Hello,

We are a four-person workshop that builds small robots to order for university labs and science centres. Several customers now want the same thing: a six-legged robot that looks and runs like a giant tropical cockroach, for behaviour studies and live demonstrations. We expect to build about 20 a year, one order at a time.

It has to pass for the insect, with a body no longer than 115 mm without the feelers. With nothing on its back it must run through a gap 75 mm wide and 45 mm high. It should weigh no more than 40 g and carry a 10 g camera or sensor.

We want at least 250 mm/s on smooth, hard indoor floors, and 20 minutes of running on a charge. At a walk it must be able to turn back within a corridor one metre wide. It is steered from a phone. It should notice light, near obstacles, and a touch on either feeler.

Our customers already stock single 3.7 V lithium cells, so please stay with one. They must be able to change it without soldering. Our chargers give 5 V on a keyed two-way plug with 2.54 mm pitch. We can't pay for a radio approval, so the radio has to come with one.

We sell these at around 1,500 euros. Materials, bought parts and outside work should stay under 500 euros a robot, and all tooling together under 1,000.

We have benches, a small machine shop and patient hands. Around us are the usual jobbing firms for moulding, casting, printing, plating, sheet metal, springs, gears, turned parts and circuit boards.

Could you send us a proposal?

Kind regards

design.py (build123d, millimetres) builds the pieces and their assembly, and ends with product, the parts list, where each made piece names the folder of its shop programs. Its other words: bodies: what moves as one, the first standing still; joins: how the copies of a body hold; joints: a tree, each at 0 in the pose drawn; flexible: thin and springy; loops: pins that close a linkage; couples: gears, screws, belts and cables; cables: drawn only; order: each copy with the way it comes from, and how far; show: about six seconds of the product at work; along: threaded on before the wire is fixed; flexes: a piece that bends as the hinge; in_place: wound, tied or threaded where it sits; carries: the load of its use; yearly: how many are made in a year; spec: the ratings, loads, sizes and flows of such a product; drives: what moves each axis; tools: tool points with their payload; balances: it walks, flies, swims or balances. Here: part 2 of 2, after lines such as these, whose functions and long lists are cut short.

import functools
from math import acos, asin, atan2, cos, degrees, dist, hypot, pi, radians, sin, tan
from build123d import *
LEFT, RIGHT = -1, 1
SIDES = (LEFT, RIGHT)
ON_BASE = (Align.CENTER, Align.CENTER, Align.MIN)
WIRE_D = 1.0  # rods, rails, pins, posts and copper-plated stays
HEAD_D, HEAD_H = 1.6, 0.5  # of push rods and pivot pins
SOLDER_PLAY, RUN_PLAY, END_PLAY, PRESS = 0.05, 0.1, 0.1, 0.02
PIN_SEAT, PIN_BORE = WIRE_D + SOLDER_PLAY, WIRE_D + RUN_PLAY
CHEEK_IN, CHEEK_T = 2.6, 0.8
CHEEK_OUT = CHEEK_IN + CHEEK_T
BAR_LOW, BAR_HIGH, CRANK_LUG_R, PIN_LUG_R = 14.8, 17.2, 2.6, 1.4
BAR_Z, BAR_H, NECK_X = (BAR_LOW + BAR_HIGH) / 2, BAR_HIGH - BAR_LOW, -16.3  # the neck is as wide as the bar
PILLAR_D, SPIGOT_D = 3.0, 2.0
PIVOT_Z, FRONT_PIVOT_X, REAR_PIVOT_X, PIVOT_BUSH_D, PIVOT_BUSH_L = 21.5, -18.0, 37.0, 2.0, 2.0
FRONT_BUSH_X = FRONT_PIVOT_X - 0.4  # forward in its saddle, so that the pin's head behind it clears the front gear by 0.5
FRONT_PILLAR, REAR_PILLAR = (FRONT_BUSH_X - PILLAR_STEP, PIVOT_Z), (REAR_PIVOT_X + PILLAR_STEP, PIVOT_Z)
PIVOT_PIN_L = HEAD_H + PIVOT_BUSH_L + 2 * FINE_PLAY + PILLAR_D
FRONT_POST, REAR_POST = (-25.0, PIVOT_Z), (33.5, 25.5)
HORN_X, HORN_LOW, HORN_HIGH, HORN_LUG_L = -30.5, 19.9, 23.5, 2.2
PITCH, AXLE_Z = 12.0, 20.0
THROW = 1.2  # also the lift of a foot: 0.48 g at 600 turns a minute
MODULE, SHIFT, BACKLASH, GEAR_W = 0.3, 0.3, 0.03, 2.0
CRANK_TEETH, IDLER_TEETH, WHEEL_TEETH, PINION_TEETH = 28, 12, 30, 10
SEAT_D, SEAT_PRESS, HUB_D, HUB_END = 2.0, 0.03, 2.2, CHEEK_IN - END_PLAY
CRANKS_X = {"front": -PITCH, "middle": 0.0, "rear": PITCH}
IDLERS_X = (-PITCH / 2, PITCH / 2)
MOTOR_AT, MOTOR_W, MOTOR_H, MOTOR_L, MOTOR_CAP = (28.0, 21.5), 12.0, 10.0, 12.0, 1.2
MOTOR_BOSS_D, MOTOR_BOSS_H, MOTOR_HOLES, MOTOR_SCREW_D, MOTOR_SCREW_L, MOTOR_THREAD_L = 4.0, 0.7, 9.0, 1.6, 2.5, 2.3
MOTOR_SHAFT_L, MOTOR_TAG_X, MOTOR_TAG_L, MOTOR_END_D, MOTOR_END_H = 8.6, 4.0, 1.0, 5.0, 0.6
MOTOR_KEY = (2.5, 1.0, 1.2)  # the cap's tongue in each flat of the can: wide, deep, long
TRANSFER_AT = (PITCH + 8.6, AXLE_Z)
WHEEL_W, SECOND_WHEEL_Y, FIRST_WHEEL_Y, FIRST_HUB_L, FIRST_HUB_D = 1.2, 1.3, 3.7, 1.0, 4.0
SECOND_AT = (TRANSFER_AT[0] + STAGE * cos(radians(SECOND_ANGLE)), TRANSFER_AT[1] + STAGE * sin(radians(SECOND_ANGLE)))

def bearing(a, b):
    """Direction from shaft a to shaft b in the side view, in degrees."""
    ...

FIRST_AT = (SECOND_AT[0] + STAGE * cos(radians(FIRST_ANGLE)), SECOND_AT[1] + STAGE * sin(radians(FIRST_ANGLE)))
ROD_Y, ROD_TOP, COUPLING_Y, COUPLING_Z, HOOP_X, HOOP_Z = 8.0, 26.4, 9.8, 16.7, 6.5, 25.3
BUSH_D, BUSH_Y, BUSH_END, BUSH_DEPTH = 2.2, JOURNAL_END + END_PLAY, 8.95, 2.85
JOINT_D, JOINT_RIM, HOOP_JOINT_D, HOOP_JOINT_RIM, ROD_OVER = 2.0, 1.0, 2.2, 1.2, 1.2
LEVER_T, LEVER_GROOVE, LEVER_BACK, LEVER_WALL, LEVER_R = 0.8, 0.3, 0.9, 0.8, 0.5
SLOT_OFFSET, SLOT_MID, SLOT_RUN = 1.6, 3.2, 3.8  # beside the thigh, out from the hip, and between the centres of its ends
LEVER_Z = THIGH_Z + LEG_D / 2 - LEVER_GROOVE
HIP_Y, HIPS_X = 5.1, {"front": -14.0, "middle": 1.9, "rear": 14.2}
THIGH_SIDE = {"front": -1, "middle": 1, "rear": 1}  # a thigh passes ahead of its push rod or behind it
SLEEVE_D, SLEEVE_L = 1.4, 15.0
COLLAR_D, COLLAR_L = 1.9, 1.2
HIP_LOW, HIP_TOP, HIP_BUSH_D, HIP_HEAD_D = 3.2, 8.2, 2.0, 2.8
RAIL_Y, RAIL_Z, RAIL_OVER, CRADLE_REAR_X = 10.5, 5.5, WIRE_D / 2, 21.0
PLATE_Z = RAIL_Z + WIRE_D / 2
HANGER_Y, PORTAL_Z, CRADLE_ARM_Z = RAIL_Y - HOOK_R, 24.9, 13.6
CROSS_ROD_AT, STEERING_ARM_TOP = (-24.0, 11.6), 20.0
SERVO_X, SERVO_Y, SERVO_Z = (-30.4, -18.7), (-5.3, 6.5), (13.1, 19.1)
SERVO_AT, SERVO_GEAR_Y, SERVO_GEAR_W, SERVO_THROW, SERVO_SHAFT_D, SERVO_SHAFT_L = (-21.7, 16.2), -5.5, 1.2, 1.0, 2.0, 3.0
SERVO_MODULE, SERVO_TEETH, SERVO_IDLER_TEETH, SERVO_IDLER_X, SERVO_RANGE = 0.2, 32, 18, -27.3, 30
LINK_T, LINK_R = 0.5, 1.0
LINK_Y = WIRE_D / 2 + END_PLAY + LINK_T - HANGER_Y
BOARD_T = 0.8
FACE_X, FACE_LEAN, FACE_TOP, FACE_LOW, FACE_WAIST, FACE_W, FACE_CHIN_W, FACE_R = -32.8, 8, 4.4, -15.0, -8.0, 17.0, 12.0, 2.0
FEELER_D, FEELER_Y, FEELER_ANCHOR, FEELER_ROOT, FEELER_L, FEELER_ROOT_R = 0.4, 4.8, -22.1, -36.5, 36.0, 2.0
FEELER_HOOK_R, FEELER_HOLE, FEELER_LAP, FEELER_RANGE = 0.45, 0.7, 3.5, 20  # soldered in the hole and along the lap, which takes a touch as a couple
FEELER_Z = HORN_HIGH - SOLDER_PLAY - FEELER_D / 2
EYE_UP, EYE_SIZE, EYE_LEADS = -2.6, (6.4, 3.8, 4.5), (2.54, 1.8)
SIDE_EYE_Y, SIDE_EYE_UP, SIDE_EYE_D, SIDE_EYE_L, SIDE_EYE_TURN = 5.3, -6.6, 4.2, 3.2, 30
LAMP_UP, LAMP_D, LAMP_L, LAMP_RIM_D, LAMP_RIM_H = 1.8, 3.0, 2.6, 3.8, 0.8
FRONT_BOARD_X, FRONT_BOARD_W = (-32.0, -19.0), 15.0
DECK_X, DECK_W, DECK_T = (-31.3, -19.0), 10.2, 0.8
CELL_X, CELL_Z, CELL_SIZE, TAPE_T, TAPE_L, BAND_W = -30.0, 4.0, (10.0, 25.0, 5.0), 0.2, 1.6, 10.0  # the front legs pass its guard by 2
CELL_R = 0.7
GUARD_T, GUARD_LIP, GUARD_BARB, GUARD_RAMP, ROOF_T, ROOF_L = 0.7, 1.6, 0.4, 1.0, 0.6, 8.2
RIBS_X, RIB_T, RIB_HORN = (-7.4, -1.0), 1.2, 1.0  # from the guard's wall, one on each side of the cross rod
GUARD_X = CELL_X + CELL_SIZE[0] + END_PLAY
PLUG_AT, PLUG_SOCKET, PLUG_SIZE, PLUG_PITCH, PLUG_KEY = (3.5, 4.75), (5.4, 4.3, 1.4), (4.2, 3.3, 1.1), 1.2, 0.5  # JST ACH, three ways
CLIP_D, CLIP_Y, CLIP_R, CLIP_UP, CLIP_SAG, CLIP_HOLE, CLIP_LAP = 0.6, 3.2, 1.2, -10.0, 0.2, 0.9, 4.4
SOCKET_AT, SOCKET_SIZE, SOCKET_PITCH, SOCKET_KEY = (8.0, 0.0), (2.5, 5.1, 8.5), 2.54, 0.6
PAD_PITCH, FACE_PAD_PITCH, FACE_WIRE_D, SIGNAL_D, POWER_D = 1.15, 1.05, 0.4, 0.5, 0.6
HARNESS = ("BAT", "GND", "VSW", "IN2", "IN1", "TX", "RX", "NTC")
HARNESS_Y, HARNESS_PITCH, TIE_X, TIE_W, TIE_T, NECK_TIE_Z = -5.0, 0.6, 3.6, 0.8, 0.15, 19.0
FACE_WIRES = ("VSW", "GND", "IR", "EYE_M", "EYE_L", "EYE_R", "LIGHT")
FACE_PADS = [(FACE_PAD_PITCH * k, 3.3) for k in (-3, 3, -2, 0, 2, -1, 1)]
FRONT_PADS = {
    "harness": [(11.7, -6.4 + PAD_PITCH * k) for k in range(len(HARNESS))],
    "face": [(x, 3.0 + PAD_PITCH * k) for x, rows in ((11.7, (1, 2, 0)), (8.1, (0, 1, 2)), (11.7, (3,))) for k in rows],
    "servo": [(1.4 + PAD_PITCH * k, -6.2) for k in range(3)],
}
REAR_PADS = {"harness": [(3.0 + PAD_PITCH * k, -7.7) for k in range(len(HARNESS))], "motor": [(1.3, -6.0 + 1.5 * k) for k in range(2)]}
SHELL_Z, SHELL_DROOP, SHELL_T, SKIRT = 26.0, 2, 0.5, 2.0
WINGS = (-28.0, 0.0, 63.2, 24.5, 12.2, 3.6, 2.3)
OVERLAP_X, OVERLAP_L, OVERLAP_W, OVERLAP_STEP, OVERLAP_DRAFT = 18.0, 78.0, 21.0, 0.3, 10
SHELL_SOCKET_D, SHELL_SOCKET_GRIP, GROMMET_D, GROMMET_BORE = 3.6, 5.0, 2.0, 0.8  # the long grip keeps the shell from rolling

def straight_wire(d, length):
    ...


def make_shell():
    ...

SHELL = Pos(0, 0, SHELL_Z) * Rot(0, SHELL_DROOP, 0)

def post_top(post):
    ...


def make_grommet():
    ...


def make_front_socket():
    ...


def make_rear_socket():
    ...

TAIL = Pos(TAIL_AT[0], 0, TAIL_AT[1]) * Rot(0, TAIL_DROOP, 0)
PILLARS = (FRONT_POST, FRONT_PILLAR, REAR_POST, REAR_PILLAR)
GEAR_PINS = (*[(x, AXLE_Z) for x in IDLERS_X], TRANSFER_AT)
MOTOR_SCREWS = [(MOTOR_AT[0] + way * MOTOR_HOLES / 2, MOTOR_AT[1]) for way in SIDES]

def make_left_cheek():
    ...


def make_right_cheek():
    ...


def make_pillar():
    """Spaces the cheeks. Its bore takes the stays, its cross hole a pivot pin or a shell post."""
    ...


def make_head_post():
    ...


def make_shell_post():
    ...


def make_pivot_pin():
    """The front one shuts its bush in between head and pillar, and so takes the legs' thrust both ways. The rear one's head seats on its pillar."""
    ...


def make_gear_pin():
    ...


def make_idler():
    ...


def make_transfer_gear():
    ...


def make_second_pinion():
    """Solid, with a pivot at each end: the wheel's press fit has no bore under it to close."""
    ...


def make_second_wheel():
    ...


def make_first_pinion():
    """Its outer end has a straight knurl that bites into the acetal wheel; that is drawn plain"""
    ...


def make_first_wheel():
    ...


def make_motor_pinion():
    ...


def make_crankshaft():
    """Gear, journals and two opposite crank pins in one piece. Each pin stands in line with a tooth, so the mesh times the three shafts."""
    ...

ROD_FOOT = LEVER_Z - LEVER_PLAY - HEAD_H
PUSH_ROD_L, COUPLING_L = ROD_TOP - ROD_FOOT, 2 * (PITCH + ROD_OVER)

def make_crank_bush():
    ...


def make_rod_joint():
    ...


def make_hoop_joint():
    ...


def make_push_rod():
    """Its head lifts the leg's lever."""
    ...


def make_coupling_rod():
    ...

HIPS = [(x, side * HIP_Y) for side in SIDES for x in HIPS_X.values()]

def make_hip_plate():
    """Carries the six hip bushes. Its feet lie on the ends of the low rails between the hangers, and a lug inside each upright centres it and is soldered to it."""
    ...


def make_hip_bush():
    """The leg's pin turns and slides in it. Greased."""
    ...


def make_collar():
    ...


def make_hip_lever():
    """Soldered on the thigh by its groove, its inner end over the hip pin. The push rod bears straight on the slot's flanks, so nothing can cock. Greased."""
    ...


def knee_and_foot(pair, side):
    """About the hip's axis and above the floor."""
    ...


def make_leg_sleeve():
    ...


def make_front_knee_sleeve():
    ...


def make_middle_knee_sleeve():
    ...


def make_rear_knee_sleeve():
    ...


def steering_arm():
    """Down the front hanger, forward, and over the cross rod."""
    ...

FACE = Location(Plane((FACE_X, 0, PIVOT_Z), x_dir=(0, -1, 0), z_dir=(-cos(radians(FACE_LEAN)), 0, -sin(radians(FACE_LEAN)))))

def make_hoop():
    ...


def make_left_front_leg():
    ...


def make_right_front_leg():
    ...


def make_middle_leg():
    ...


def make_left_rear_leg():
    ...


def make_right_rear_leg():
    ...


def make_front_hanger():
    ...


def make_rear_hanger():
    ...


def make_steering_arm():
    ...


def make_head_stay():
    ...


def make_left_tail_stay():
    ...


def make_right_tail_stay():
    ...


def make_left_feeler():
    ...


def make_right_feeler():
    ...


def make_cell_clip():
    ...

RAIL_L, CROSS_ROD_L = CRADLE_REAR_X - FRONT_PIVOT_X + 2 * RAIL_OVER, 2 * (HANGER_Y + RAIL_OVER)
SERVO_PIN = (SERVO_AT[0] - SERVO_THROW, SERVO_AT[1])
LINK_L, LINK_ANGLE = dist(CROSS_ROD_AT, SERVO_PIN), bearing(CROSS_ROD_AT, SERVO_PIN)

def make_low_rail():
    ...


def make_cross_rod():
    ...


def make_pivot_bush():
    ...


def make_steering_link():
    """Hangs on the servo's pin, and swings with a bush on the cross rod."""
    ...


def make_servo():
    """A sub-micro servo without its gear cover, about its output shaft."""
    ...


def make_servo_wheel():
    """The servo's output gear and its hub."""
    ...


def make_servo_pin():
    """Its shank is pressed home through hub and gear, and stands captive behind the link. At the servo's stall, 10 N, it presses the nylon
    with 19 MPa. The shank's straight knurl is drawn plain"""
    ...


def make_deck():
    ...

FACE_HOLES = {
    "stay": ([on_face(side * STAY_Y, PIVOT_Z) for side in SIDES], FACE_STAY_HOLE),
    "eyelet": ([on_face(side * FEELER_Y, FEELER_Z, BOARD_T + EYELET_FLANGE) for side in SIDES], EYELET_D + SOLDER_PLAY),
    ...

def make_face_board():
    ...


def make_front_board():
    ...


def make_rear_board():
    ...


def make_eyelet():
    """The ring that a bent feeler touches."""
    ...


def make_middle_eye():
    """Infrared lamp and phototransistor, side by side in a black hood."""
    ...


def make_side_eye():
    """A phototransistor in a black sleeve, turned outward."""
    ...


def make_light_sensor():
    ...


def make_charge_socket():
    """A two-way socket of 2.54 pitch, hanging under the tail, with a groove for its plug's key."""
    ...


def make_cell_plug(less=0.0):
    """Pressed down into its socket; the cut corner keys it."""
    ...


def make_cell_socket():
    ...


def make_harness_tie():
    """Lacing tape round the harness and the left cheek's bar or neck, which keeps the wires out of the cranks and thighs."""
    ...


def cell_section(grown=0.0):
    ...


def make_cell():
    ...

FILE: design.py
def make_cell_tape():
    """Polyimide tape over the cell's protection circuit, and a strip of it underneath, where the clips press."""
    section, cell = cell_section(TAPE_T), make_cell()
    with BuildPart() as tape:
        extrude(section, amount=CELL_SIZE[1] / 2 + TAPE_T, both=True)
        split(bisect_by=Plane.YZ.offset(TAPE_L), keep=Keep.BOTTOM)
        with Locations((TAPE_L, 0, 0)):
            Box(CELL_SIZE[0] - TAPE_L - CELL_R, BAND_W, TAPE_T, align=(Align.MIN, Align.CENTER, Align.MAX))
        add(cell, mode=Mode.SUBTRACT)
    return tape.part


def make_cell_guard():
    """Its wall keeps the pouch off the swinging hanger and rails, its roof off the steering link. Two ribs stand up to the servo, and take a push
    from below. The cell slides in from the left, under the barb and up to the lip, while its clips give way."""
    end, under = CELL_SIZE[1] / 2 + END_PLAY, CELL_SIZE[2]
    left, right, top, barb, lip = -end - GUARD_RAMP, end + GUARD_T, under + ROOF_T, under - GUARD_BARB, under - GUARD_LIP
    seat, horn = SERVO_Z[0] - CELL_Z, SERVO_Y[1] + SOLDER_PLAY
    with BuildPart() as guard:
        with BuildSketch(Plane.YZ):
            Polygon((left, under), (-end - GUARD_BARB / 2, barb), (-end, barb), (-end, under), (end, under), (end, lip), (right, lip), (right, top), (left, top), align=None)
        extrude(amount=-ROOF_L)
        with BuildSketch(Plane.YZ):
            Polygon((left, 0), (right, 0), (right, top), (left, top), align=None)
        extrude(amount=GUARD_T)
        for x in RIBS_X:
            with BuildSketch(Plane.YZ.offset(x)):
                Polygon((-DECK_W / 2 + RIB_T, top), (horn + GUARD_T, top), (horn + GUARD_T, seat + RIB_HORN), (horn, seat + RIB_HORN), (horn, seat), (-DECK_W / 2 + RIB_T, seat), align=None)
            extrude(amount=RIB_T / 2, both=True)
    return guard.part


# ---------------------------------------------------------------- motor
def motor_section():
    with BuildSketch() as section:
        Circle(MOTOR_W / 2)
        Rectangle(MOTOR_W, MOTOR_H, mode=Mode.INTERSECT)
    return section.sketch


def motor_keys(z):
    return [(0, way * (MOTOR_H - MOTOR_KEY[1]) / 2, z - MOTOR_KEY[2] / 2) for way in SIDES]


def make_motor():
    section = motor_section()
    with BuildPart() as motor:
        extrude(section, amount=MOTOR_L - MOTOR_CAP)
        with Locations(*motor_keys(MOTOR_L - MOTOR_CAP)):
            Box(*MOTOR_KEY, mode=Mode.SUBTRACT)
        with Locations((0, 0, -MOTOR_BOSS_H)):
            Cylinder(MOTOR_BOSS_D / 2, MOTOR_BOSS_H, align=ON_BASE)
        Hole(PIN_BORE / 2)
        with Locations(*[(way * MOTOR_HOLES / 2, 0) for way in SIDES]):
            Cylinder(MOTOR_SCREW_D / 2, MOTOR_THREAD_L, align=ON_BASE, mode=Mode.SUBTRACT)
    return motor.part


def make_motor_cap():
    """The motor's plastic end, with its rear bush and two solder tags. The bush is open, so that an anvil backs the shaft while the pinion is pressed on."""
    section = motor_section()
    with BuildPart() as cap:
        extrude(section, amount=MOTOR_CAP)
        chamfer(cap.faces().sort_by(Axis.Z)[-1].edges(), 0.4)
        with Locations(*motor_keys(0)):
            Box(*MOTOR_KEY)
        with Locations((0, 0, MOTOR_CAP)):
            Cylinder(MOTOR_END_D / 2, MOTOR_END_H, align=ON_BASE)
            with Locations(*[(way * MOTOR_TAG_X, 0) for way in SIDES]):
                Box(0.3, 1.5, MOTOR_TAG_L, align=ON_BASE)
        Hole(PIN_BORE / 2)
    return cap.part


def make_motor_rotor():
    return straight_wire(WIRE_D, MOTOR_SHAFT_L + MOTOR_L + MOTOR_END_H)


def make_motor_screw():
    """ISO 7045 M1.6."""
    with BuildPart() as screw:
        Cylinder(1.6, 1.3, align=ON_BASE)
        fillet(screw.edges().sort_by(Axis.Z)[-1], 0.65)
        Cylinder(MOTOR_SCREW_D / 2, MOTOR_SCREW_L, align=(Align.CENTER, Align.CENTER, Align.MAX))
        with Locations((0, 0, 1.3)):
            Box(1.6, 0.4, 1.4, mode=Mode.SUBTRACT)
            Box(0.4, 1.6, 1.4, mode=Mode.SUBTRACT)
    return screw.part


# ---------------------------------------------------------------- places
def across(at, y, turn=0.0):
    """On the cross axis through at = (x, z), from y toward the left, turned as seen from the left."""
    return Pos(at[0], y, at[1]) * Rot(90, 0, 0) * Rot(0, 0, turn)


def outward(x, y, z, side):
    return Pos(x, side * y, z) * Rot(-90 * side, 0, 0)


def lengthwise(x, y, z):
    return Pos(x, y, z) * Rot(0, 90, 0)


def meshed(at, teeth, mate_at, mate_teeth, mate_turn):
    """The turn at which a gear's teeth lie in the gaps of its mate."""
    line = bearing(mate_at, at)
    return line + 180 + 180 / teeth + (line - mate_turn) * mate_teeth / teeth


LEGS = [(pair, side) for side in SIDES for pair in CRANKS_X]
OUTER_LEGS = [leg for leg in LEGS if leg[0] != "middle"]
PLUG = Pos(FRONT_BOARD_X[0] + PLUG_AT[0], PLUG_AT[1], HORN_HIGH + BOARD_T)


def phase(pair, side):
    """1 for the tripod that stands at the back of its stroke, -1 for the other."""
    return -side * (-1 if pair == "middle" else 1)


def rod_x(pair, side):
    return CRANKS_X[pair] + THROW * phase(pair, side)


def sweep_angle(pair, side):
    """How far back a thigh points, as it passes its push rod at the slot's offset."""
    back, out = rod_x(pair, side) - HIPS_X[pair], ROD_Y - HIP_Y
    return degrees(atan2(back, out) + asin(THIGH_SIDE[pair] * SLOT_OFFSET / hypot(back, out)))


def hip(pair, side):
    return Pos(HIPS_X[pair], side * HIP_Y, 0) * Rot(0, 0, -side * sweep_angle(pair, side))


def lever_place(pair, side):
    return hip(pair, side) * Pos(0, side * SLOT_MID, LEVER_Z) * half_turn(THIGH_SIDE[pair])


def foot(pair, side):
    knee, tip = knee_and_foot(pair, side)
    return hip(pair, side) * Location(Plane(tip, z_dir=knee - tip))


def knee_place(pair, side):
    knee, tip = knee_and_foot(pair, side)
    thigh = Vector(0, side, 0)
    return hip(pair, side) * Location(Plane(knee, x_dir=thigh, z_dir=thigh.cross(tip - knee)))


def half_turn(side):
    return Rot(0, 0, 90 + 90 * side)


if __name__ == "__main__":
    crank_at = {pair: (x, AXLE_Z) for pair, x in CRANKS_X.items()}
    idler_turn = meshed((IDLERS_X[1], AXLE_Z), IDLER_TEETH, crank_at["middle"], CRANK_TEETH, 0)
    transfer_turn = meshed(TRANSFER_AT, WHEEL_TEETH, crank_at["rear"], CRANK_TEETH, 0)
    second_turn = meshed(SECOND_AT, PINION_TEETH, TRANSFER_AT, WHEEL_TEETH, transfer_turn)
    first_turn = meshed(FIRST_AT, PINION_TEETH, SECOND_AT, WHEEL_TEETH, 0)
    motor_turn = meshed(MOTOR_AT, PINION_TEETH, FIRST_AT, WHEEL_TEETH, 0)

    pillar, collar, hip_bush, sleeve, middle_leg = make_pillar(), make_collar(), make_hip_bush(), make_leg_sleeve(), make_middle_leg()
    crankshaft, idler, bush, lever, push_rod = make_crankshaft(), make_idler(), make_crank_bush(), make_hip_lever(), make_push_rod()
    joint, hoop_joint, coupling_rod, hoop = make_rod_joint(), make_hoop_joint(), make_coupling_rod(), make_hoop()
    rail, pivot_bush, head_stay, eyelet, clip = make_low_rail(), make_pivot_bush(), make_head_stay(), make_eyelet(), make_cell_clip()
    side_eye, screw, steering_arm, grommet, tie = make_side_eye(), make_motor_screw(), make_steering_arm(), make_grommet(), make_harness_tie()
    gear_pin, pivot_pin = make_gear_pin(), make_pivot_pin()
    front_knee, middle_knee, rear_knee = make_front_knee_sleeve(), make_middle_knee_sleeve(), make_rear_knee_sleeve()

    assembly = Compound(children=[
        across((0, 0), -CHEEK_IN) * make_left_cheek(),  # Left cheek-1
        across((0, 0), CHEEK_OUT) * make_right_cheek(),  # Right cheek-1
        *[across(at, 0, 90 * (at in (FRONT_POST, REAR_POST))) * pillar for at in PILLARS],  # Pillar
        Pos(FRONT_POST[0], 0, FRONT_POST[1] - PILLAR_D / 2) * make_head_post(),  # Head post-1
        Pos(REAR_POST[0], 0, REAR_POST[1] - PILLAR_D / 2) * make_shell_post(),  # Shell post-1
        *[Pos(x, 0, PIVOT_Z) * Rot(0, -90, 0) * pivot_pin for x in (FRONT_PILLAR[0] - PILLAR_D / 2 + PIVOT_PIN_L, REAR_PILLAR[0] + PILLAR_D / 2 + HEAD_H)],  # Pivot pin
        *[across(at, CHEEK_OUT) * gear_pin for at in GEAR_PINS],  # Gear pin
        *[across(at, 0, 180 * (pair == "middle")) * crankshaft for pair, at in crank_at.items()],  # Crankshaft
        *[across((x, AXLE_Z), GEAR_W / 2, idler_turn) * idler for x in IDLERS_X],  # Idler
        across(TRANSFER_AT, GEAR_W / 2, transfer_turn) * make_transfer_gear(),  # Transfer gear-1
        across(SECOND_AT, SECOND_WHEEL_Y, second_turn) * make_second_pinion(),  # Second pinion-1
        across(SECOND_AT, SECOND_WHEEL_Y + WHEEL_W) * make_second_wheel(),  # Second wheel-1
        across(FIRST_AT, HUB_END, first_turn) * make_first_pinion(),  # First pinion-1
        across(FIRST_AT, FIRST_WHEEL_Y + WHEEL_W) * make_first_wheel(),  # First wheel-1
        across(MOTOR_AT, -CHEEK_OUT) * make_motor(),  # Motor-1
        across(MOTOR_AT, MOTOR_CAP - MOTOR_L - CHEEK_OUT) * make_motor_cap(),  # Motor cap-1
        across(MOTOR_AT, MOTOR_SHAFT_L - CHEEK_OUT) * make_motor_rotor(),  # Motor rotor-1
        across(MOTOR_AT, MOTOR_SHAFT_L - CHEEK_OUT - END_PLAY, motor_turn) * make_motor_pinion(),  # Motor pinion-1
        *[outward(x, -CHEEK_IN, z, RIGHT) * screw for x, z in MOTOR_SCREWS],  # Motor screw
        *[outward(rod_x(pair, side), BUSH_Y, AXLE_Z, side) * bush for pair, side in LEGS],  # Crank bush
        *[Pos(rod_x(pair, side), side * ROD_Y, ROD_FOOT) * push_rod for pair, side in LEGS],  # Push rod
        *[lever_place(pair, side) * lever for pair, side in LEGS],  # Hip lever
        *[Pos(rod_x(pair, side), side * ROD_Y, LEVER_Z + LEVER_T) * collar for pair, side in LEGS],  # Collar
        *[outward(rod_x(pair, side), ROD_Y, COUPLING_Z, side) * joint for pair, side in OUTER_LEGS],  # Rod joint
        *[outward(side * (HOOP_X - THROW), ROD_Y, COUPLING_Z, side) * hoop_joint for side in SIDES],  # Hoop joint
        *[outward(rod_x("middle", -side), -COUPLING_Y, HOOP_Z, side) * Rot(0, 0, 90) * hoop_joint for side in SIDES],  # Hoop joint
        *[lengthwise(rod_x("front", side) - ROD_OVER, side * COUPLING_Y, COUPLING_Z) * coupling_rod for side in SIDES],  # Coupling rod
        *[half_turn(side) * Pos(THROW, 0, 0) * hoop for side in SIDES],  # Hoop
        make_front_hanger(),  # Front hanger-1
        make_rear_hanger(),  # Rear hanger-1
        *[lengthwise(x, 0, PIVOT_Z) * pivot_bush for x in (FRONT_BUSH_X, REAR_PIVOT_X)],  # Pivot bush
        across(CROSS_ROD_AT, LINK_Y + PIVOT_BUSH_L / 2) * pivot_bush,  # Pivot bush
        *[lengthwise(FRONT_PIVOT_X - RAIL_OVER, side * RAIL_Y, RAIL_Z) * rail for side in SIDES],  # Low rail
        *[Pos(0, side * HANGER_Y, 0) * steering_arm for side in SIDES],  # Steering arm
        across(CROSS_ROD_AT, CROSS_ROD_L / 2) * make_cross_rod(),  # Cross rod-1
        across(CROSS_ROD_AT, LINK_Y, LINK_ANGLE) * make_steering_link(),  # Steering link-1
        across(CROSS_ROD_AT, LINK_Y + PIVOT_BUSH_L + END_PLAY + COLLAR_L) * collar,  # Collar
        Pos(0, 0, PLATE_Z) * make_hip_plate(),  # Hip plate-1
        *[Pos(*at, HIP_LOW) * hip_bush for at in HIPS],  # Hip bush
        hip("front", LEFT) * make_left_front_leg(),  # Left front leg-1
        hip("front", RIGHT) * make_right_front_leg(),  # Right front leg-1
        *[hip("middle", side) * half_turn(side) * middle_leg for side in SIDES],  # Middle leg
        hip("rear", LEFT) * make_left_rear_leg(),  # Left rear leg-1
        hip("rear", RIGHT) * make_right_rear_leg(),  # Right rear leg-1
        *[knee_place("front", side) * front_knee for side in SIDES],  # Front knee sleeve
        *[knee_place("middle", side) * middle_knee for side in SIDES],  # Middle knee sleeve
        *[knee_place("rear", side) * rear_knee for side in SIDES],  # Rear knee sleeve
        *[foot(pair, side) * sleeve for pair, side in LEGS],  # Leg sleeve
        Pos(DECK_X[0], 0, HORN_LOW - DECK_T) * make_deck(),  # Deck-1
        across(SERVO_AT, SERVO_Y[0]) * make_servo(),  # Servo-1
        across(SERVO_AT, SERVO_Y[0]) * make_servo_wheel(),  # Servo wheel-1
        across(SERVO_PIN, SERVO_GEAR_Y) * make_servo_pin(),  # Servo pin-1
        *[Pos(FRONT_PILLAR[0], 0, PIVOT_Z) * Rot(90 - 90 * side, 0, 0) * head_stay for side in SIDES],  # Head stay
        FACE * make_face_board(),  # Face board-1
        *[FACE * Pos(*at) * eyelet for at in FACE_HOLES["eyelet"][0]],  # Eyelet
        FACE * Pos(0, EYE_UP, BOARD_T) * make_middle_eye(),  # Middle eye-1
        *[FACE * Pos(-side * SIDE_EYE_Y, SIDE_EYE_UP, BOARD_T) * half_turn(side) * side_eye for side in SIDES],  # Side eye
        FACE * Pos(0, LAMP_UP, BOARD_T) * make_light_sensor(),  # Light sensor-1
        *[Pos(0, side * CLIP_Y, 0) * clip for side in SIDES],  # Cell clip
        Pos(CELL_X, 0, CELL_Z) * make_cell(),  # Cell-1
        Pos(CELL_X, 0, CELL_Z) * make_cell_tape(),  # Cell tape-1
        Pos(GUARD_X, 0, CELL_Z) * make_cell_guard(),  # Cell guard-1
        Pos(FRONT_BOARD_X[0], 0, HORN_HIGH) * make_front_board(),  # Front board-1
        PLUG * make_cell_socket(),  # Cell socket-1
        PLUG * make_cell_plug(),  # Cell plug-1
        *[Pos(x + TIE_X, 0, BAR_Z) * tie for x in CRANKS_X.values()],  # Harness tie
        Pos(NECK_X, 0, NECK_TIE_Z) * Rot(0, 90, 0) * tie,  # Harness tie
        make_left_feeler(),  # Left feeler-1
        make_right_feeler(),  # Right feeler-1
        make_left_tail_stay(),  # Left tail stay-1
        make_right_tail_stay(),  # Right tail stay-1
        TAIL * make_rear_board(),  # Rear board-1
        TAIL * Pos(*SOCKET_AT) * make_charge_socket(),  # Charge socket-1
        Pos(FRONT_POST[0], 0, post_top(FRONT_POST) - SHELL_SOCKET_GRIP) * make_front_socket(),  # Front socket-1
        Pos(REAR_POST[0], 0, post_top(REAR_POST) - SHELL_SOCKET_GRIP) * make_rear_socket(),  # Rear socket-1
        *[Pos(at[0], 0, post_top(at) - SHELL_SOCKET_GRIP) * grommet for at in (FRONT_POST, REAR_POST)],  # Grommet
        SHELL * make_shell(),  # Shell-1
    ])


# ---------------------------------------------------------------- the product
def made(name, material, finish):
    return {name: {"folder": name.lower().replace(" ", "_"), "material": material, "finish": finish}}


def copies(name, *numbers):
    return [f"{name}-{n}" for n in numbers]


BRASS, SHEET_BRASS, STEEL, ACETAL = "brass C360", "brass C260", "steel C45", "acetal (POM)"
BRONZE, STAINLESS = "phosphor bronze", "stainless steel 304"
PLATED_WIRE = "spring steel"  # every wire, pin and post that is soldered: tinned or copper-plated, so that rosin flux wets it
MOTOR = "brushed DC motor N10 3.7 V 0.5 W, 20000 rpm, shaft 1 x 8.6"
SERVO = "sub-micro servo 1.7 g 3.7 V 0.3 W"
LEG_COPY = dict(zip(LEGS, ["Left front leg-1", "Middle leg-1", "Left rear leg-1", "Right front leg-1", "Middle leg-2", "Right rear leg-1"]))
KNEE_SLEEVE = {(pair, side): f"{pair.title()} knee sleeve-{1 + SIDES.index(side)}" for pair, side in LEGS}
LEG_NAME = {(pair, side): f"{'left' if side == LEFT else 'right'} {pair}" for pair, side in LEGS}
NUMBER = {leg: n for n, leg in enumerate(LEGS, 1)}
TRIPODS = {"left tripod": (1, (1, 3, 5)), "right tripod": (2, (4, 6, 2))}  # its coupling rod and hoop; its two outer legs and the far middle one
ROD_JOINT = {NUMBER[leg]: f"Rod joint-{n}" for n, leg in enumerate(OUTER_LEGS, 1)}
CROSS = [0, -1, 0]


def cross_hinge(name, at, on="frame", y=0.0, moves=None, **more):
    return {"name": name, "type": "hinge", "on": on, "moves": moves or name, "at": [at[0], y, at[1]], "axis": CROSS, **more}


def tripod_of(leg):
    return "left tripod" if phase(*leg) > 0 else "right tripod"


def thigh_way(leg):
    angle = radians(sweep_angle(*leg))
    return [sin(angle), leg[1] * cos(angle), 0]


def rod_point(leg):
    return [rod_x(*leg), leg[1] * ROD_Y, LEVER_Z + LEVER_T / 2]


def mesh(follows, drive, follower, driver, teeth, driver_teeth):
    return {"follows": follows, "drive": drive, "ratio": -driver_teeth / teeth, "between": [follower, driver]}


def put(names, way, travel):
    return {"put": [names] if isinstance(names, str) else names, "from": list(way), "travel": travel}


def face_way(x, y, z):
    return list((FACE * Pos(x, y, z)).position - FACE.position)


UP, DOWN, AHEAD, BEHIND, FROM_LEFT, FROM_RIGHT = (0, 0, 1), (0, 0, -1), (-1, 0, 0), (1, 0, 0), (0, -1, 0), (0, 1, 0)
TAIL_UP = list((TAIL * Pos(0, 0, 1)).position - TAIL.position)


def group(name, steps, way, travel):
    return [{"group": name, "steps": [{"put": [steps[0]]}, *steps[1:]]}, put(f"@{name}", way, travel)]


def outside(side):
    return (0, side, 0)


def leg_steps(n):
    """The lever is soldered on from its back edge, square to the hip pin, and shut in on its push rod by a collar that is soldered from above, over a paper shim."""
    return [LEG_COPY[LEGS[n - 1]], put(f"Hip lever-{n}", UP, 3), put(f"Push rod-{n}", DOWN, PUSH_ROD_L + 1), put(f"Collar-{n}", UP, PUSH_ROD_L)]


def middle_rod_steps(name):
    k, (_, _, middle) = TRIPODS[name]
    return group(f"{name} middle", [*leg_steps(middle), put(f"Crank bush-{middle}", UP, 10)], outside(-SIDES[k - 1]), 10)


def side_frame_steps(name):
    """Soldered aside and washed, with its bushes on a jig plate that is drilled with the cheeks and its feet on one level."""
    k, (front, rear, _) = TRIPODS[name]
    frame = [f"Coupling rod-{k}", put(f"Hoop joint-{k}", AHEAD, 25), put(ROD_JOINT[front], AHEAD, 5), put(ROD_JOINT[rear], BEHIND, 5),
             *[step for n in (front, rear) for step in group(f"leg {n}", leg_steps(n), DOWN, 14)], put(copies("Crank bush", front, rear), UP, 10)]
    return group(f"{name} side", frame, outside(SIDES[k - 1]), 10)


def hoop_steps(name):
    k, _ = TRIPODS[name]
    return group(f"{name} hoop", [f"Hoop-{k}", put(f"Hoop joint-{2 + k}", BEHIND if k == 1 else AHEAD, 4)], UP, 15)


def sleeve_step(leg):
    return put(f"Leg sleeve-{NUMBER[leg]}", (foot(*leg) * Pos(0, 0, -1)).position - foot(*leg).position, SLEEVE_L + 2)


def wire(d, finish, *points):
    return {"d": d, "finish": finish, "through": [["frame", list(point)] for point in points]}


def on_front(pad, up=0.0, out=0.0):
    return (FRONT_BOARD_X[0] + pad[0], pad[1] + out, HORN_HIGH + BOARD_T + up)


def on_rear(pad, up=0.0, out=0.0):
    return (TAIL * Pos(pad[0], pad[1] + out, BOARD_T + up)).position

def harness_wire(k):
    """Over the rear board's left edge, under the motor, through the ties on the left cheek's bar and neck, and in a loop over the front hanger.
    The ties hold it 0.8 under the crank bushes' circle and 1.1 ahead of it."""
    rear, front = REAR_PADS["harness"][k], FRONT_PADS["harness"][k]
    layer, row = divmod(k, 3)
    y, step = HARNESS_Y + HARNESS_PITCH * layer, HARNESS_PITCH * (1 - row)
    z, low, rise, top, pad = BAR_Z + step, BAR_LOW + step, NECK_X + step, 28.2 + step, on_front(front, 0.25)
    turn = (NECK_X + 2.2 - 0.7 * (2.2 - step), y, BAR_Z + 2.2 - 0.7 * (2.2 - step))
    return wire(SIGNAL_D, PINK, on_rear(rear, 0.25), on_rear(rear, 0.25, -1.4), on_rear(rear, -0.6, -3.2), on_rear(rear, -2.6, -3.6), (37.5 + 0.75 * k, -10.4, 19.2 - 0.3 * k),
                (34.8 + 0.25 * k, y - 2.0, low + 1.0), (31.0, y, low), (27.0, y, low), (23.0, y, low), *[(x, y, z) for x in (17.0, 14.0, 8.0, 0.0, -8.0, -12.0, NECK_X + 2.2)], turn,
                (rise, y, BAR_Z + 2.2), (rise, y, 20.0), (rise, y, 22.0), (rise + 0.4, y, 24.4),
                (rise + 0.3, (3 * y + pad[1]) / 4, top - 1.6), ((rise + pad[0]) / 2, (y + 2 * pad[1]) / 3, top), (pad[0] + 0.2, pad[1], top - 1.6), pad)


def motor_wire(k):
    pad, x = REAR_PADS["motor"][k], MOTOR_AT[0] + MOTOR_TAG_X * (1 - 2 * k)
    tag_y = -CHEEK_OUT - MOTOR_L - MOTOR_TAG_L / 2
    near = [(35.6, -8.5, 25.4), (35.8, -12.5, 24.2), (35.2, -15.2, 22.9), (33.7, -16.1, 22.0)]
    far = [(34.6, -5.2, 27.0), (28.0, -6.5, 27.3), (23.0, -9.5, 26.4), (20.8, -12.8, 24.3), (20.9, -15.0, 22.9), (22.3, -16.1, 22.0)]
    return wire(POWER_D, PINK, on_rear(pad, 0.3), *(near, far)[k], (x, tag_y, MOTOR_AT[1]))


def servo_wire(k):
    pad = FRONT_PADS["servo"][k]
    x = on_front(pad)[0]
    return wire(SIGNAL_D, PINK, on_front(pad, 0.25), on_front(pad, 0.2, -1.4), (x + 0.1, -9.0, 23.7), (x + 0.2, -9.5, 21.9), (x + 0.4, -8.7, 20.0), (x + 0.5, -7.0, SERVO_Z[1] - 0.3), (x + 0.6, SERVO_Y[0], SERVO_Z[1] - 0.45))


def cell_wire(k):
    x, y, z = (PLUG * Pos(PLUG_PITCH * (1 - k), PLUG_SIZE[1] / 2, PLUG_SOCKET[2] - POWER_D / 2)).position
    end = (CELL_X + TAPE_L / 2, 7.2 + 0.8 * k, CELL_Z + CELL_SIZE[2] + TAPE_T)
    return wire(POWER_D, ("red plastic", "black plastic", "white plastic")[k], (x, y, z), (x, y + 0.7, z), (x, y + 1.6, z - 0.15), (x, 9.5, 24.0), (x, 10.0, 21.6), (x, 8.4 + 0.5 * k, 16.0), end)


SLEEVE_WAY = [Vector(-22.4, 3.6, 27.1), Vector(-25.0, 3.1, 27.6), Vector(-27.6, 1.9, 27.7), Vector(-30.2, 0.4, 27.3)]


def face_wire(k):
    """From its pad on the front board, through the green sleeve, to its pad behind the face."""
    pad, end = Vector(on_front(FRONT_PADS["face"][k], 0.2)), (FACE * Pos(*FACE_PADS[k], -0.2)).position
    strand = Vector(0, cos(k * pi / 3), sin(k * pi / 3)) * (k > 0) * FACE_WIRE_D
    run = [spot + strand for spot in SLEEVE_WAY]
    lead_in = [pad + (1.6, 0, 0.4), (-21.0, (pad.Y + run[0].Y) / 2, 26.1)] if pad.X < FEELER_ANCHOR else [(-20.5, (pad.Y + run[0].Y) / 2, 26.1)]
    return wire(FACE_WIRE_D, PINK, pad, *lead_in, *run, (-32.2, (run[-1].Y + 2 * end.Y) / 3, 26.3), end)


PINK = "#d8b4aa plastic"
# Rails and loads (no brakes, encoders or stop button: with the slide switch off the bridge sleeps; it shorts the motor to stop it)
#   BAT   3.7 V from the cell through its protection circuit, 0.22 A mean and 1.0 A peak: keyed plug (2 A), resettable fuse (holds 0.5 A)
#         and 0.1 ohm shunt on the front board, harness, DRV8837 on the rear board (1.8 A), motor wires, motor (0.18 A running;
#         stalled through all of these, 0.75 A on a full cell and 0.5 A on an empty one).
#         A ZXCT1009 across the shunt gives 1 V an ampere, smoothed over 5 ms: 1.1 mA a count on the ATtiny's 1.1 V reference. The ATtiny takes off
#         the idle current, divides by the bridge's duty, and stops motor and servo after 0.2 s over 0.33 A, which is the winding's 0.5 W.
#   VSW   3.7 V behind the slide switch (0.3 A), 35 mA mean and 0.29 A peak: the bridge's logic, and back through the harness
#         the ATtiny1616, the sensors (25 mA at most), servo wires and servo (0.25 A at stall)
#   +3V3  MCP1700 on the rear board, 15 mA: RN4871 radio and green lamp
#   VIN   5 V from the charging socket through a diode, 67 mA: MCP73833, which charges BAT and reads the cell's thermistor (NTC)
#   The ATtiny drives the bridge (IN1, IN2), hears the radio (TX, RX), pulses the servo, and reads the feelers on its own board
#   and the three eyes and the light sensor through the seven wires in the green sleeve.
CABLES = [
    *[harness_wire(k) for k in range(len(HARNESS))],
    *[motor_wire(k) for k in range(2)], *[servo_wire(k) for k in range(3)], *[cell_wire(k) for k in range(3)],
    *[face_wire(k) for k in range(len(FACE_WIRES))], wire(2.0, "#2fbf8f plastic", *SLEEVE_WAY),
]

product = {
    "name": "Six-legged cockroach robot",
    "yearly": 20,
    "pieces": {
        **made("Left cheek", SHEET_BRASS, "blackened brass"), **made("Right cheek", SHEET_BRASS, "blackened brass"), **made("Pillar", BRASS, "brass"),
        **made("Shell post", PLATED_WIRE, "tin"), **made("Head post", PLATED_WIRE, "tin"), **made("Pivot pin", PLATED_WIRE, "tin"), **made("Servo pin", STEEL, "blackened steel"),
        **made("Gear pin", STAINLESS, "stainless steel"),
        **made("Crankshaft", STEEL, "blackened steel"), **made("Idler", BRASS, "brass"), **made("Transfer gear", ACETAL, "black plastic"),
        **made("Second pinion", STEEL, "blackened steel"), **made("Second wheel", BRASS, "blackened brass"), **made("First pinion", STEEL, "blackened steel"),
        **made("First wheel", ACETAL, "white plastic"), **made("Motor pinion", BRASS, "brass"),
        "Motor": {"bought": MOTOR, "finish": "zinc steel", "material": "steel", "grams": 3.9,
                  "threads": [{"male": False, "d": MOTOR_SCREW_D, "pitch": 0.35, "from": [way * MOTOR_HOLES / 2, 0, 0], "to": [way * MOTOR_HOLES / 2, 0, MOTOR_THREAD_L]} for way in SIDES]},
        "Motor cap": {"bought": MOTOR, "finish": "black plastic", "material": "PA6-GF30", "grams": 0.2},
        "Motor rotor": {"bought": MOTOR, "finish": "steel", "material": "steel", "grams": 0.12},
        "Motor screw": {"bought": "ISO7045 M1.6x2.5"},
        **made("Crank bush", BRASS, "brass"), **made("Push rod", PLATED_WIRE, "tin"), **made("Hip lever", BRONZE, "bronze"),
        **made("Rod joint", BRASS, "tin"), **made("Hoop joint", BRASS, "tin"), **made("Coupling rod", PLATED_WIRE, "tin"), **made("Hoop", PLATED_WIRE, "tin"),
        **made("Front hanger", PLATED_WIRE, "copper"), **made("Rear hanger", PLATED_WIRE, "copper"), **made("Pivot bush", BRASS, "brass"), **made("Low rail", PLATED_WIRE, "tin"),
        **made("Steering arm", PLATED_WIRE, "copper"), **made("Cross rod", PLATED_WIRE, "tin"), **made("Steering link", "nickel silver", "nickel"),
        **made("Hip plate", SHEET_BRASS, "blackened brass"), **made("Hip bush", BRONZE, "bronze"), **made("Collar", BRASS, "brass"),
        **{name: piece for leg in ("Left front", "Right front", "Middle", "Left rear", "Right rear") for name, piece in made(f"{leg} leg", PLATED_WIRE, "black paint").items()},
        **{f"{pair.title()} knee sleeve": {"bought": "silicone rubber tube 0.5 x 1, cut to length", "finish": "black rubber", "material": "rubber", "grams": 0.01} for pair in CRANKS_X},
        "Leg sleeve": {"bought": "heat-shrink end cap 1.4 x 15, solid tip", "finish": "black rubber", "material": "rubber", "grams": 0.02},
        **made("Deck", "acrylic", "#6e1418 plastic"),
        "Servo": {"bought": SERVO, "finish": "#b9b9b4 plastic", "material": "PA6", "grams": 1.6},
        "Servo wheel": {"bought": SERVO, "finish": "white plastic", "material": "PA6", "grams": 0.1},
        **made("Head stay", PLATED_WIRE, "copper"), **made("Face board", "FR4", "#6b6a30 plastic"), **made("Eyelet", BRASS, "tin"),
        "Middle eye": {"bought": "reflective infrared sensor 1.2 V 20 mA, in a hood", "finish": "black plastic", "material": "PC", "grams": 0.15},
        "Side eye": {"bought": "infrared phototransistor 3 mm, in a sleeve", "finish": "black plastic", "material": "PC", "grams": 0.08},
        "Light sensor": {"bought": "ambient light phototransistor 3 mm", "finish": "#1c1a24 plastic", "material": "PC", "grams": 0.05},
        "Cell clip": {**made("Cell clip", BRONZE, "bronze")["Cell clip"], "flexible": True}, **made("Cell guard", "resin", "grey plastic"),
        "Cell socket": {"bought": "JST ACH header BM03B-ACHSS, 2 A", "finish": "#e6dfc8 plastic", "material": "PBT-GF30", "grams": 0.04},
        "Cell plug": {"bought": "JST ACH plug ACHR-03V-S, 2 A", "finish": "white plastic", "material": "PBT-GF30", "grams": 0.03},
        "Cell": {"bought": "lithium-polymer cell 501025 3.7 V 100 mAh 15C, three wires, with protection circuit and 10k thermistor", "finish": "aluminium", "material": "aluminium", "grams": 2.75},
        "Harness tie": {"bought": "polyester lacing tape 0.8", "finish": "black plastic", "material": "PET", "grams": 0.01, "flexible": True},
        "Cell tape": {"bought": "polyimide tape", "finish": "#c9b416 plastic", "material": "PET", "grams": 0.02},
        **made("Front board", "FR4", "#1f8a4c plastic"), **made("Rear board", "FR4", "#3f5a1c plastic"),
        **{name: {**piece, "flexible": True} for side in ("Left", "Right") for name, piece in made(f"{side} feeler", PLATED_WIRE, "black paint").items()},
        **made("Left tail stay", PLATED_WIRE, "copper"), **made("Right tail stay", PLATED_WIRE, "copper"),
        "Charge socket": {"bought": "keyed socket 1 x 2, 2.54 pitch, 3 A", "finish": "black plastic", "material": "PBT-GF30", "grams": 0.15},
        **made("Front socket", "resin", "grey plastic"), **made("Rear socket", "resin", "grey plastic"), **made("Shell", "PETG", "#b9824a paint"),
        "Grommet": {"bought": "NBR rubber tube 0.8 x 2, 2 long", "finish": "black rubber", "material": "rubber", "grams": 0.02},
    },
    "bodies": {
        "frame": ["Left cheek-1"],
        **{f"{pair} crank": [f"Crankshaft-{n}"] for n, pair in enumerate(CRANKS_X, 1)},
        "front idler": ["Idler-1"], "rear idler": ["Idler-2"], "transfer gear": ["Transfer gear-1"],
        "second shaft": ["Second pinion-1", "Second wheel-1"], "first shaft": ["First pinion-1", "First wheel-1"],
        "rotor": ["Motor rotor-1", "Motor pinion-1"],
        **{name: [f"Coupling rod-{k}", f"Hoop-{k}", *copies("Hoop joint", k, 2 + k), *[ROD_JOINT[n] for n in legs[:2]],
                  *[f"{piece}-{n}" for piece in ("Crank bush", "Push rod", "Collar") for n in legs]] for name, (k, legs) in TRIPODS.items()},
        "servo wheel": ["Servo wheel-1", "Servo pin-1"],
        "cradle": ["Front hanger-1", "Rear hanger-1", "Cross rod-1", *copies("Steering arm", 1, 2), *copies("Pivot bush", 1, 2),
                   *copies("Low rail", 1, 2), "Collar-7", "Hip plate-1", *copies("Hip bush", *NUMBER.values())],
        "steering link": ["Steering link-1", "Pivot bush-3"],
        **{f"{LEG_NAME[leg]} leg": [LEG_COPY[leg], f"Hip lever-{n}", KNEE_SLEEVE[leg], f"Leg sleeve-{n}"] for leg, n in NUMBER.items()},
        "left feeler": ["Left feeler-1"], "right feeler": ["Right feeler-1"],
    },
    "joins": [  # soft solder and rosin flux, put on with an iron at an open end; what is soldered aside first takes the higher-melting kind
        *[[f"Pillar-{n}", cheek_copy, "solder"] for n in range(1, 5) for cheek_copy in ("Left cheek-1", "Right cheek-1")],
        *[[f"Gear pin-{n}", cheek_copy, "glue"] for n in range(1, 4) for cheek_copy in ("Left cheek-1", "Right cheek-1")],  # a punch frees them again
        *[[f"Motor screw-{n}", "Left cheek-1", "glue"] for n in (1, 2)],  # locking varnish on the heads
        ["Head post-1", "Pillar-1", "solder"], ["Shell post-1", "Pillar-3", "solder"], ["Pivot pin-1", "Pillar-2", "solder"], ["Pivot pin-2", "Pillar-4", "solder"],
        ["Second wheel-1", "Second pinion-1", "press"], ["First wheel-1", "First pinion-1", "press"], ["Motor pinion-1", "Motor rotor-1", "press"],
        *[[f"Hip lever-{n}", LEG_COPY[leg], "solder"] for leg, n in NUMBER.items()],
        *[[f"{piece}-{n}", f"Push rod-{n}", "solder"] for n in NUMBER.values() for piece in ("Crank bush", "Collar")],
        *[[ROD_JOINT[n], other, "solder"] for k, legs in TRIPODS.values() for n in legs[:2] for other in (f"Push rod-{n}", f"Coupling rod-{k}")],
        *[[f"Hoop joint-{n}", other, "solder"] for k, legs in TRIPODS.values() for n, rod in ((k, f"Coupling rod-{k}"), (2 + k, f"Push rod-{legs[2]}")) for other in (rod, f"Hoop-{k}")],
        *[[f"Low rail-{n}", hanger_copy, "solder"] for n in (1, 2) for hanger_copy in ("Front hanger-1", "Rear hanger-1")],
        ["Pivot bush-1", "Front hanger-1", "solder"], ["Pivot bush-2", "Rear hanger-1", "solder"],
        *[[f"Steering arm-{n}", other, "solder"] for n in (1, 2) for other in ("Front hanger-1", "Cross rod-1")],
        ["Pivot bush-3", "Steering link-1", "solder"], ["Collar-7", "Cross rod-1", "solder"],
        *[[copy, "Hip plate-1", "solder"] for copy in ("Front hanger-1", "Rear hanger-1", *copies("Low rail", 1, 2), *copies("Hip bush", *NUMBER.values()))],
        *[[KNEE_SLEEVE[leg], LEG_COPY[leg], "press"] for leg in LEGS],  # stretched over the wire
        *[[f"Leg sleeve-{n}", LEG_COPY[leg], "press"] for leg, n in NUMBER.items()],  # shrunk on with hot air
        ["Deck-1", "Left cheek-1", "glue"], ["Deck-1", "Right cheek-1", "glue"], ["Servo-1", "Deck-1", "glue"], ["Servo pin-1", "Servo wheel-1", "press"],
        *[[f"Head stay-{n}", other, "solder"] for n in (1, 2) for other in ("Pillar-2", "Face board-1")],
        *[[copy, "Face board-1", "solder"] for copy in (*copies("Eyelet", 1, 2), *copies("Side eye", 1, 2), *copies("Cell clip", 1, 2), "Middle eye-1", "Light sensor-1")],
        ["Cell tape-1", "Cell-1", "glue"], ["Cell guard-1", "Servo-1", "glue"], ["Cell-1", "Cell guard-1", "snap"],  # unplugged and pushed down on its clips, the cell slides out to the left under the barb
        ["Cell plug-1", "Cell socket-1", "press"],  # a push fit, parted by hand
        *[["Front board-1", copy, "solder"] for copy in ("Left cheek-1", "Right cheek-1", "Head post-1", "Cell socket-1", "Left feeler-1", "Right feeler-1")],
        ["Rear board-1", "Left cheek-1", "solder"], ["Rear board-1", "Right cheek-1", "solder"],
        *[[f"{side} tail stay-1", other, "solder"] for side in ("Left", "Right") for other in ("Pillar-4", "Rear board-1")],
        ["Charge socket-1", "Rear board-1", "solder"], *[[copy, "Left cheek-1", "tie"] for copy in copies("Harness tie", 1, 2, 3, 4)],
        ["Front socket-1", "Shell-1", "glue"], ["Rear socket-1", "Shell-1", "glue"], ["Grommet-1", "Front socket-1", "glue"], ["Grommet-2", "Rear socket-1", "glue"],
        ["Grommet-1", "Head post-1", "press"], ["Grommet-2", "Shell post-1", "press"],  # a push fit: the shell pulls off by hand
    ],
    "joints": [
        cross_hinge("gait", (0, AXLE_Z), moves="middle crank"),
        cross_hinge("steering", SERVO_AT, y=SERVO_Y[0], moves="servo wheel", range=[-SERVO_RANGE, SERVO_RANGE]),  # plus turns it to the left
        *[cross_hinge(f"{pair} crank", (CRANKS_X[pair], AXLE_Z)) for pair in ("front", "rear")],
        *[cross_hinge(name, at) for name, at in zip(("front idler", "rear idler", "transfer gear"), GEAR_PINS)],
        cross_hinge("second shaft", SECOND_AT), cross_hinge("first shaft", FIRST_AT), cross_hinge("rotor", MOTOR_AT, y=-CHEEK_OUT),
        *[cross_hinge(tripod_of(("middle", side)), (rod_x("middle", side), AXLE_Z), "middle crank", side * (BUSH_Y + 1)) for side in SIDES],
        {"name": "cradle", "type": "hinge", "on": "frame", "moves": "cradle", "at": [FRONT_PIVOT_X, 0, PIVOT_Z], "axis": [1, 0, 0]},
        cross_hinge("steering link", CROSS_ROD_AT, "cradle", LINK_Y - LINK_T / 2),
        *[{"name": f"{name} hip", "type": "turn-slide", "on": "cradle", "moves": f"{name} leg",
           "at": [HIPS_X[leg[0]], leg[1] * HIP_Y, (HIP_LOW + HIP_TOP) / 2], "axis": [0, 0, 1]} for leg, name in LEG_NAME.items()],
        *[{"name": f"{name.lower()} feeler", "type": "hinge", "on": "frame", "moves": f"{name.lower()} feeler", "at": [FACE_X - BOARD_T, side * FEELER_Y, FEELER_Z], "axis": [0, 0, side],
           "range": [-FEELER_RANGE, FEELER_RANGE], "flexes": f"{name} feeler-1"} for name, side in (("Left", LEFT), ("Right", RIGHT))],  # each bends all along from its lap, and touches its eyelet after 0.45
    ],
    "loops": [
        *[{"between": [tripod_of(leg), f"{leg[0]} crank"], "at": [rod_x(*leg), leg[1] * (BUSH_Y + 1), AXLE_Z], "axis": CROSS} for leg in OUTER_LEGS],
        *[{"between": [f"{name} leg", tripod_of(leg)], "type": "slot", "at": rod_point(leg), "axis": [0, 0, 1], "along": thigh_way(leg)} for leg, name in LEG_NAME.items()],
        {"between": ["servo wheel", "steering link"], "type": "slot", "at": [SERVO_PIN[0], LINK_Y - LINK_T / 2, SERVO_PIN[1]], "axis": [1, 0, 0], "along": CROSS},
    ],
    "couples": [
        mesh("front idler", "gait", "Idler-1", "Crankshaft-2", IDLER_TEETH, CRANK_TEETH),
        mesh("front crank", "front idler", "Crankshaft-1", "Idler-1", CRANK_TEETH, IDLER_TEETH),
        mesh("rear idler", "gait", "Idler-2", "Crankshaft-2", IDLER_TEETH, CRANK_TEETH),
        mesh("rear crank", "rear idler", "Crankshaft-3", "Idler-2", CRANK_TEETH, IDLER_TEETH),
        mesh("transfer gear", "rear crank", "Transfer gear-1", "Crankshaft-3", WHEEL_TEETH, CRANK_TEETH),
        mesh("second shaft", "transfer gear", "Second pinion-1", "Transfer gear-1", PINION_TEETH, WHEEL_TEETH),
        mesh("first shaft", "second shaft", "First pinion-1", "Second wheel-1", PINION_TEETH, WHEEL_TEETH),
        mesh("rotor", "first shaft", "Motor pinion-1", "First wheel-1", PINION_TEETH, WHEEL_TEETH),
    ],
    "drives": [  # 0.3 mN m running and 0.8 at stall (0.64 A through bridge and wiring), through 25.2 : 1 at 70%. The middle feet carry the most and set the pace:
        # two strokes of 20 mm, less play, flexing and slip. Running asks half the rated torque: 660 to 740 turns a minute, and 270 to 300 mm/s. Front and rear feet prop the body:
        {"joint": "gait", "by": ["Motor-1", "Motor rotor-1"], "rated": 0.0053, "peak": 0.014, "speed": 3600, "brake": False},
        {"joint": "steering", "by": ["Servo-1", "Servo wheel-1"], "rated": 0.005, "peak": 0.01, "speed": 600, "brake": False},
    ],
    "tools": [{"on": "Shell-1", "at": [0, 0, SHELL_Z + WINGS[4] + OVERLAP_STEP - SKIRT], "payload_kg": 0.01}],
    "balances": True,
    "cables": CABLES,
    "order": [
        {"put": ["Left cheek-1"]}, put(copies("Pillar", 1, 2, 3, 4), FROM_RIGHT, 10),  # a straight wire through the two pivot holes lines them up
        put(["Head post-1", "Shell post-1"], UP, 12),
        *group("front hanger", ["Front hanger-1", put("Pivot bush-1", AHEAD, 4)], UP, 25), put("Pivot pin-1", BEHIND, 7),
        {"group": "motor", "steps": [{"put": ["Motor-1", "Motor cap-1", "Motor rotor-1"]}, put("Motor pinion-1", FROM_RIGHT, 4)]}, put("@motor", FROM_LEFT, 15),
        put(copies("Motor screw", 1, 2), FROM_RIGHT, 10), put(copies("Gear pin", 1, 2, 3), FROM_RIGHT, 9), put("Transfer gear-1", FROM_RIGHT, 9),
        *group("second shaft", ["Second pinion-1", put("Second wheel-1", FROM_RIGHT, 4)], FROM_RIGHT, 9),
        put("First pinion-1", FROM_RIGHT, 9),
        put(copies("Crankshaft", 1, 2, 3), FROM_RIGHT, 12), put(copies("Idler", 1, 2), FROM_RIGHT, 9),
        {"put": ["Right cheek-1"], "path": [[0, 4.5, 0], [0, 0, -25]]},
        *group("rear hanger", ["Rear hanger-1", put("Pivot bush-2", BEHIND, 4)], DOWN, 15), put("Pivot pin-2", BEHIND, 7),
        put(copies("Steering arm", 1, 2), AHEAD, 10),
        *group("cross rod", ["Cross rod-1", put("Collar-7", FROM_LEFT, 7),
                             *group("link", ["Steering link-1", put("Pivot bush-3", FROM_RIGHT, 3)], FROM_LEFT, 5)], DOWN, 15),
        put("Head stay-1", FROM_LEFT, 5), put("Head stay-2", FROM_RIGHT, 5), put("Left tail stay-1", FROM_LEFT, 8), put("Right tail stay-1", FROM_RIGHT, 8),
        *[step for steps in (middle_rod_steps, side_frame_steps, hoop_steps) for name in TRIPODS for step in steps(name)],
        *group("hips", ["Hip plate-1", put(copies("Hip bush", *NUMBER.values()), UP, 6)], DOWN, 10),
        put(copies("Low rail", 1, 2), BEHIND, RAIL_L + 2),
        *group("front board", ["Front board-1", put("Cell socket-1", UP, 4), put(["Left feeler-1", "Right feeler-1"], DOWN, 4)], UP, 8),
        {"group": "servo", "steps": [{"put": ["Servo-1", "Servo wheel-1"]}, put("Servo pin-1", FROM_LEFT, 4), put("Deck-1", UP, 4)]},
        {"put": ["@servo"], "path": [[0, 1.6, 0], [-20, 0, 0]]}, put("Cell guard-1", DOWN, 14),
        *group("face", ["Face board-1", put([*copies("Eyelet", 1, 2), *copies("Side eye", 1, 2), *copies("Cell clip", 1, 2), "Middle eye-1", "Light sensor-1"], face_way(0, 0, 1), 18)], AHEAD, 20),
        # the face comes on along the feelers, which give way
        *group("rear board", ["Rear board-1", put("Charge socket-1", [-v for v in TAIL_UP], 4)], TAIL_UP, 15),
        {"put": copies("Harness tie", 1, 2, 3, 4), "in_place": "tied"}, put("First wheel-1", FROM_RIGHT, 3.5),
        {"put": list(KNEE_SLEEVE.values()), "in_place": "threaded"}, *[sleeve_step(leg) for leg in LEGS],  # the soft tubes go on from the feet
        *group("cell", ["Cell-1", {"put": ["Cell tape-1"], "in_place": "wound"}], FROM_LEFT, 30), put("Cell plug-1", UP, 4),
        *group("shell", ["Shell-1", put(["Front socket-1", "Rear socket-1"], DOWN, 12), put(copies("Grommet", 1, 2), DOWN, 4)], UP, 15),
    ],
    "carries": [{"on": ["Shell-1"], "newtons": 0.1}],
    "show": [
        {"light": True, "seconds": 0.3},
        {"move": {"gait": 720, "steering": 0}, "seconds": 2.4, "steady": True},
        {"move": {"gait": 840, "steering": -SERVO_RANGE, "left feeler": -FEELER_RANGE}, "seconds": 0.4, "steady": True},
        {"move": {"gait": 1200, "steering": -SERVO_RANGE, "left feeler": 0}, "seconds": 1.2, "steady": True},
        {"move": {"gait": 1320, "steering": SERVO_RANGE, "right feeler": -FEELER_RANGE}, "seconds": 0.4, "steady": True},
        {"move": {"gait": 1680, "steering": SERVO_RANGE, "right feeler": 0}, "seconds": 1.2, "steady": True},
        {"move": {"gait": 1800, "steering": 0}, "seconds": 0.4, "steady": True},
    ],
    "spec": {"grams": 37, "volts": 3.7, "run_hours": 0.33},
}
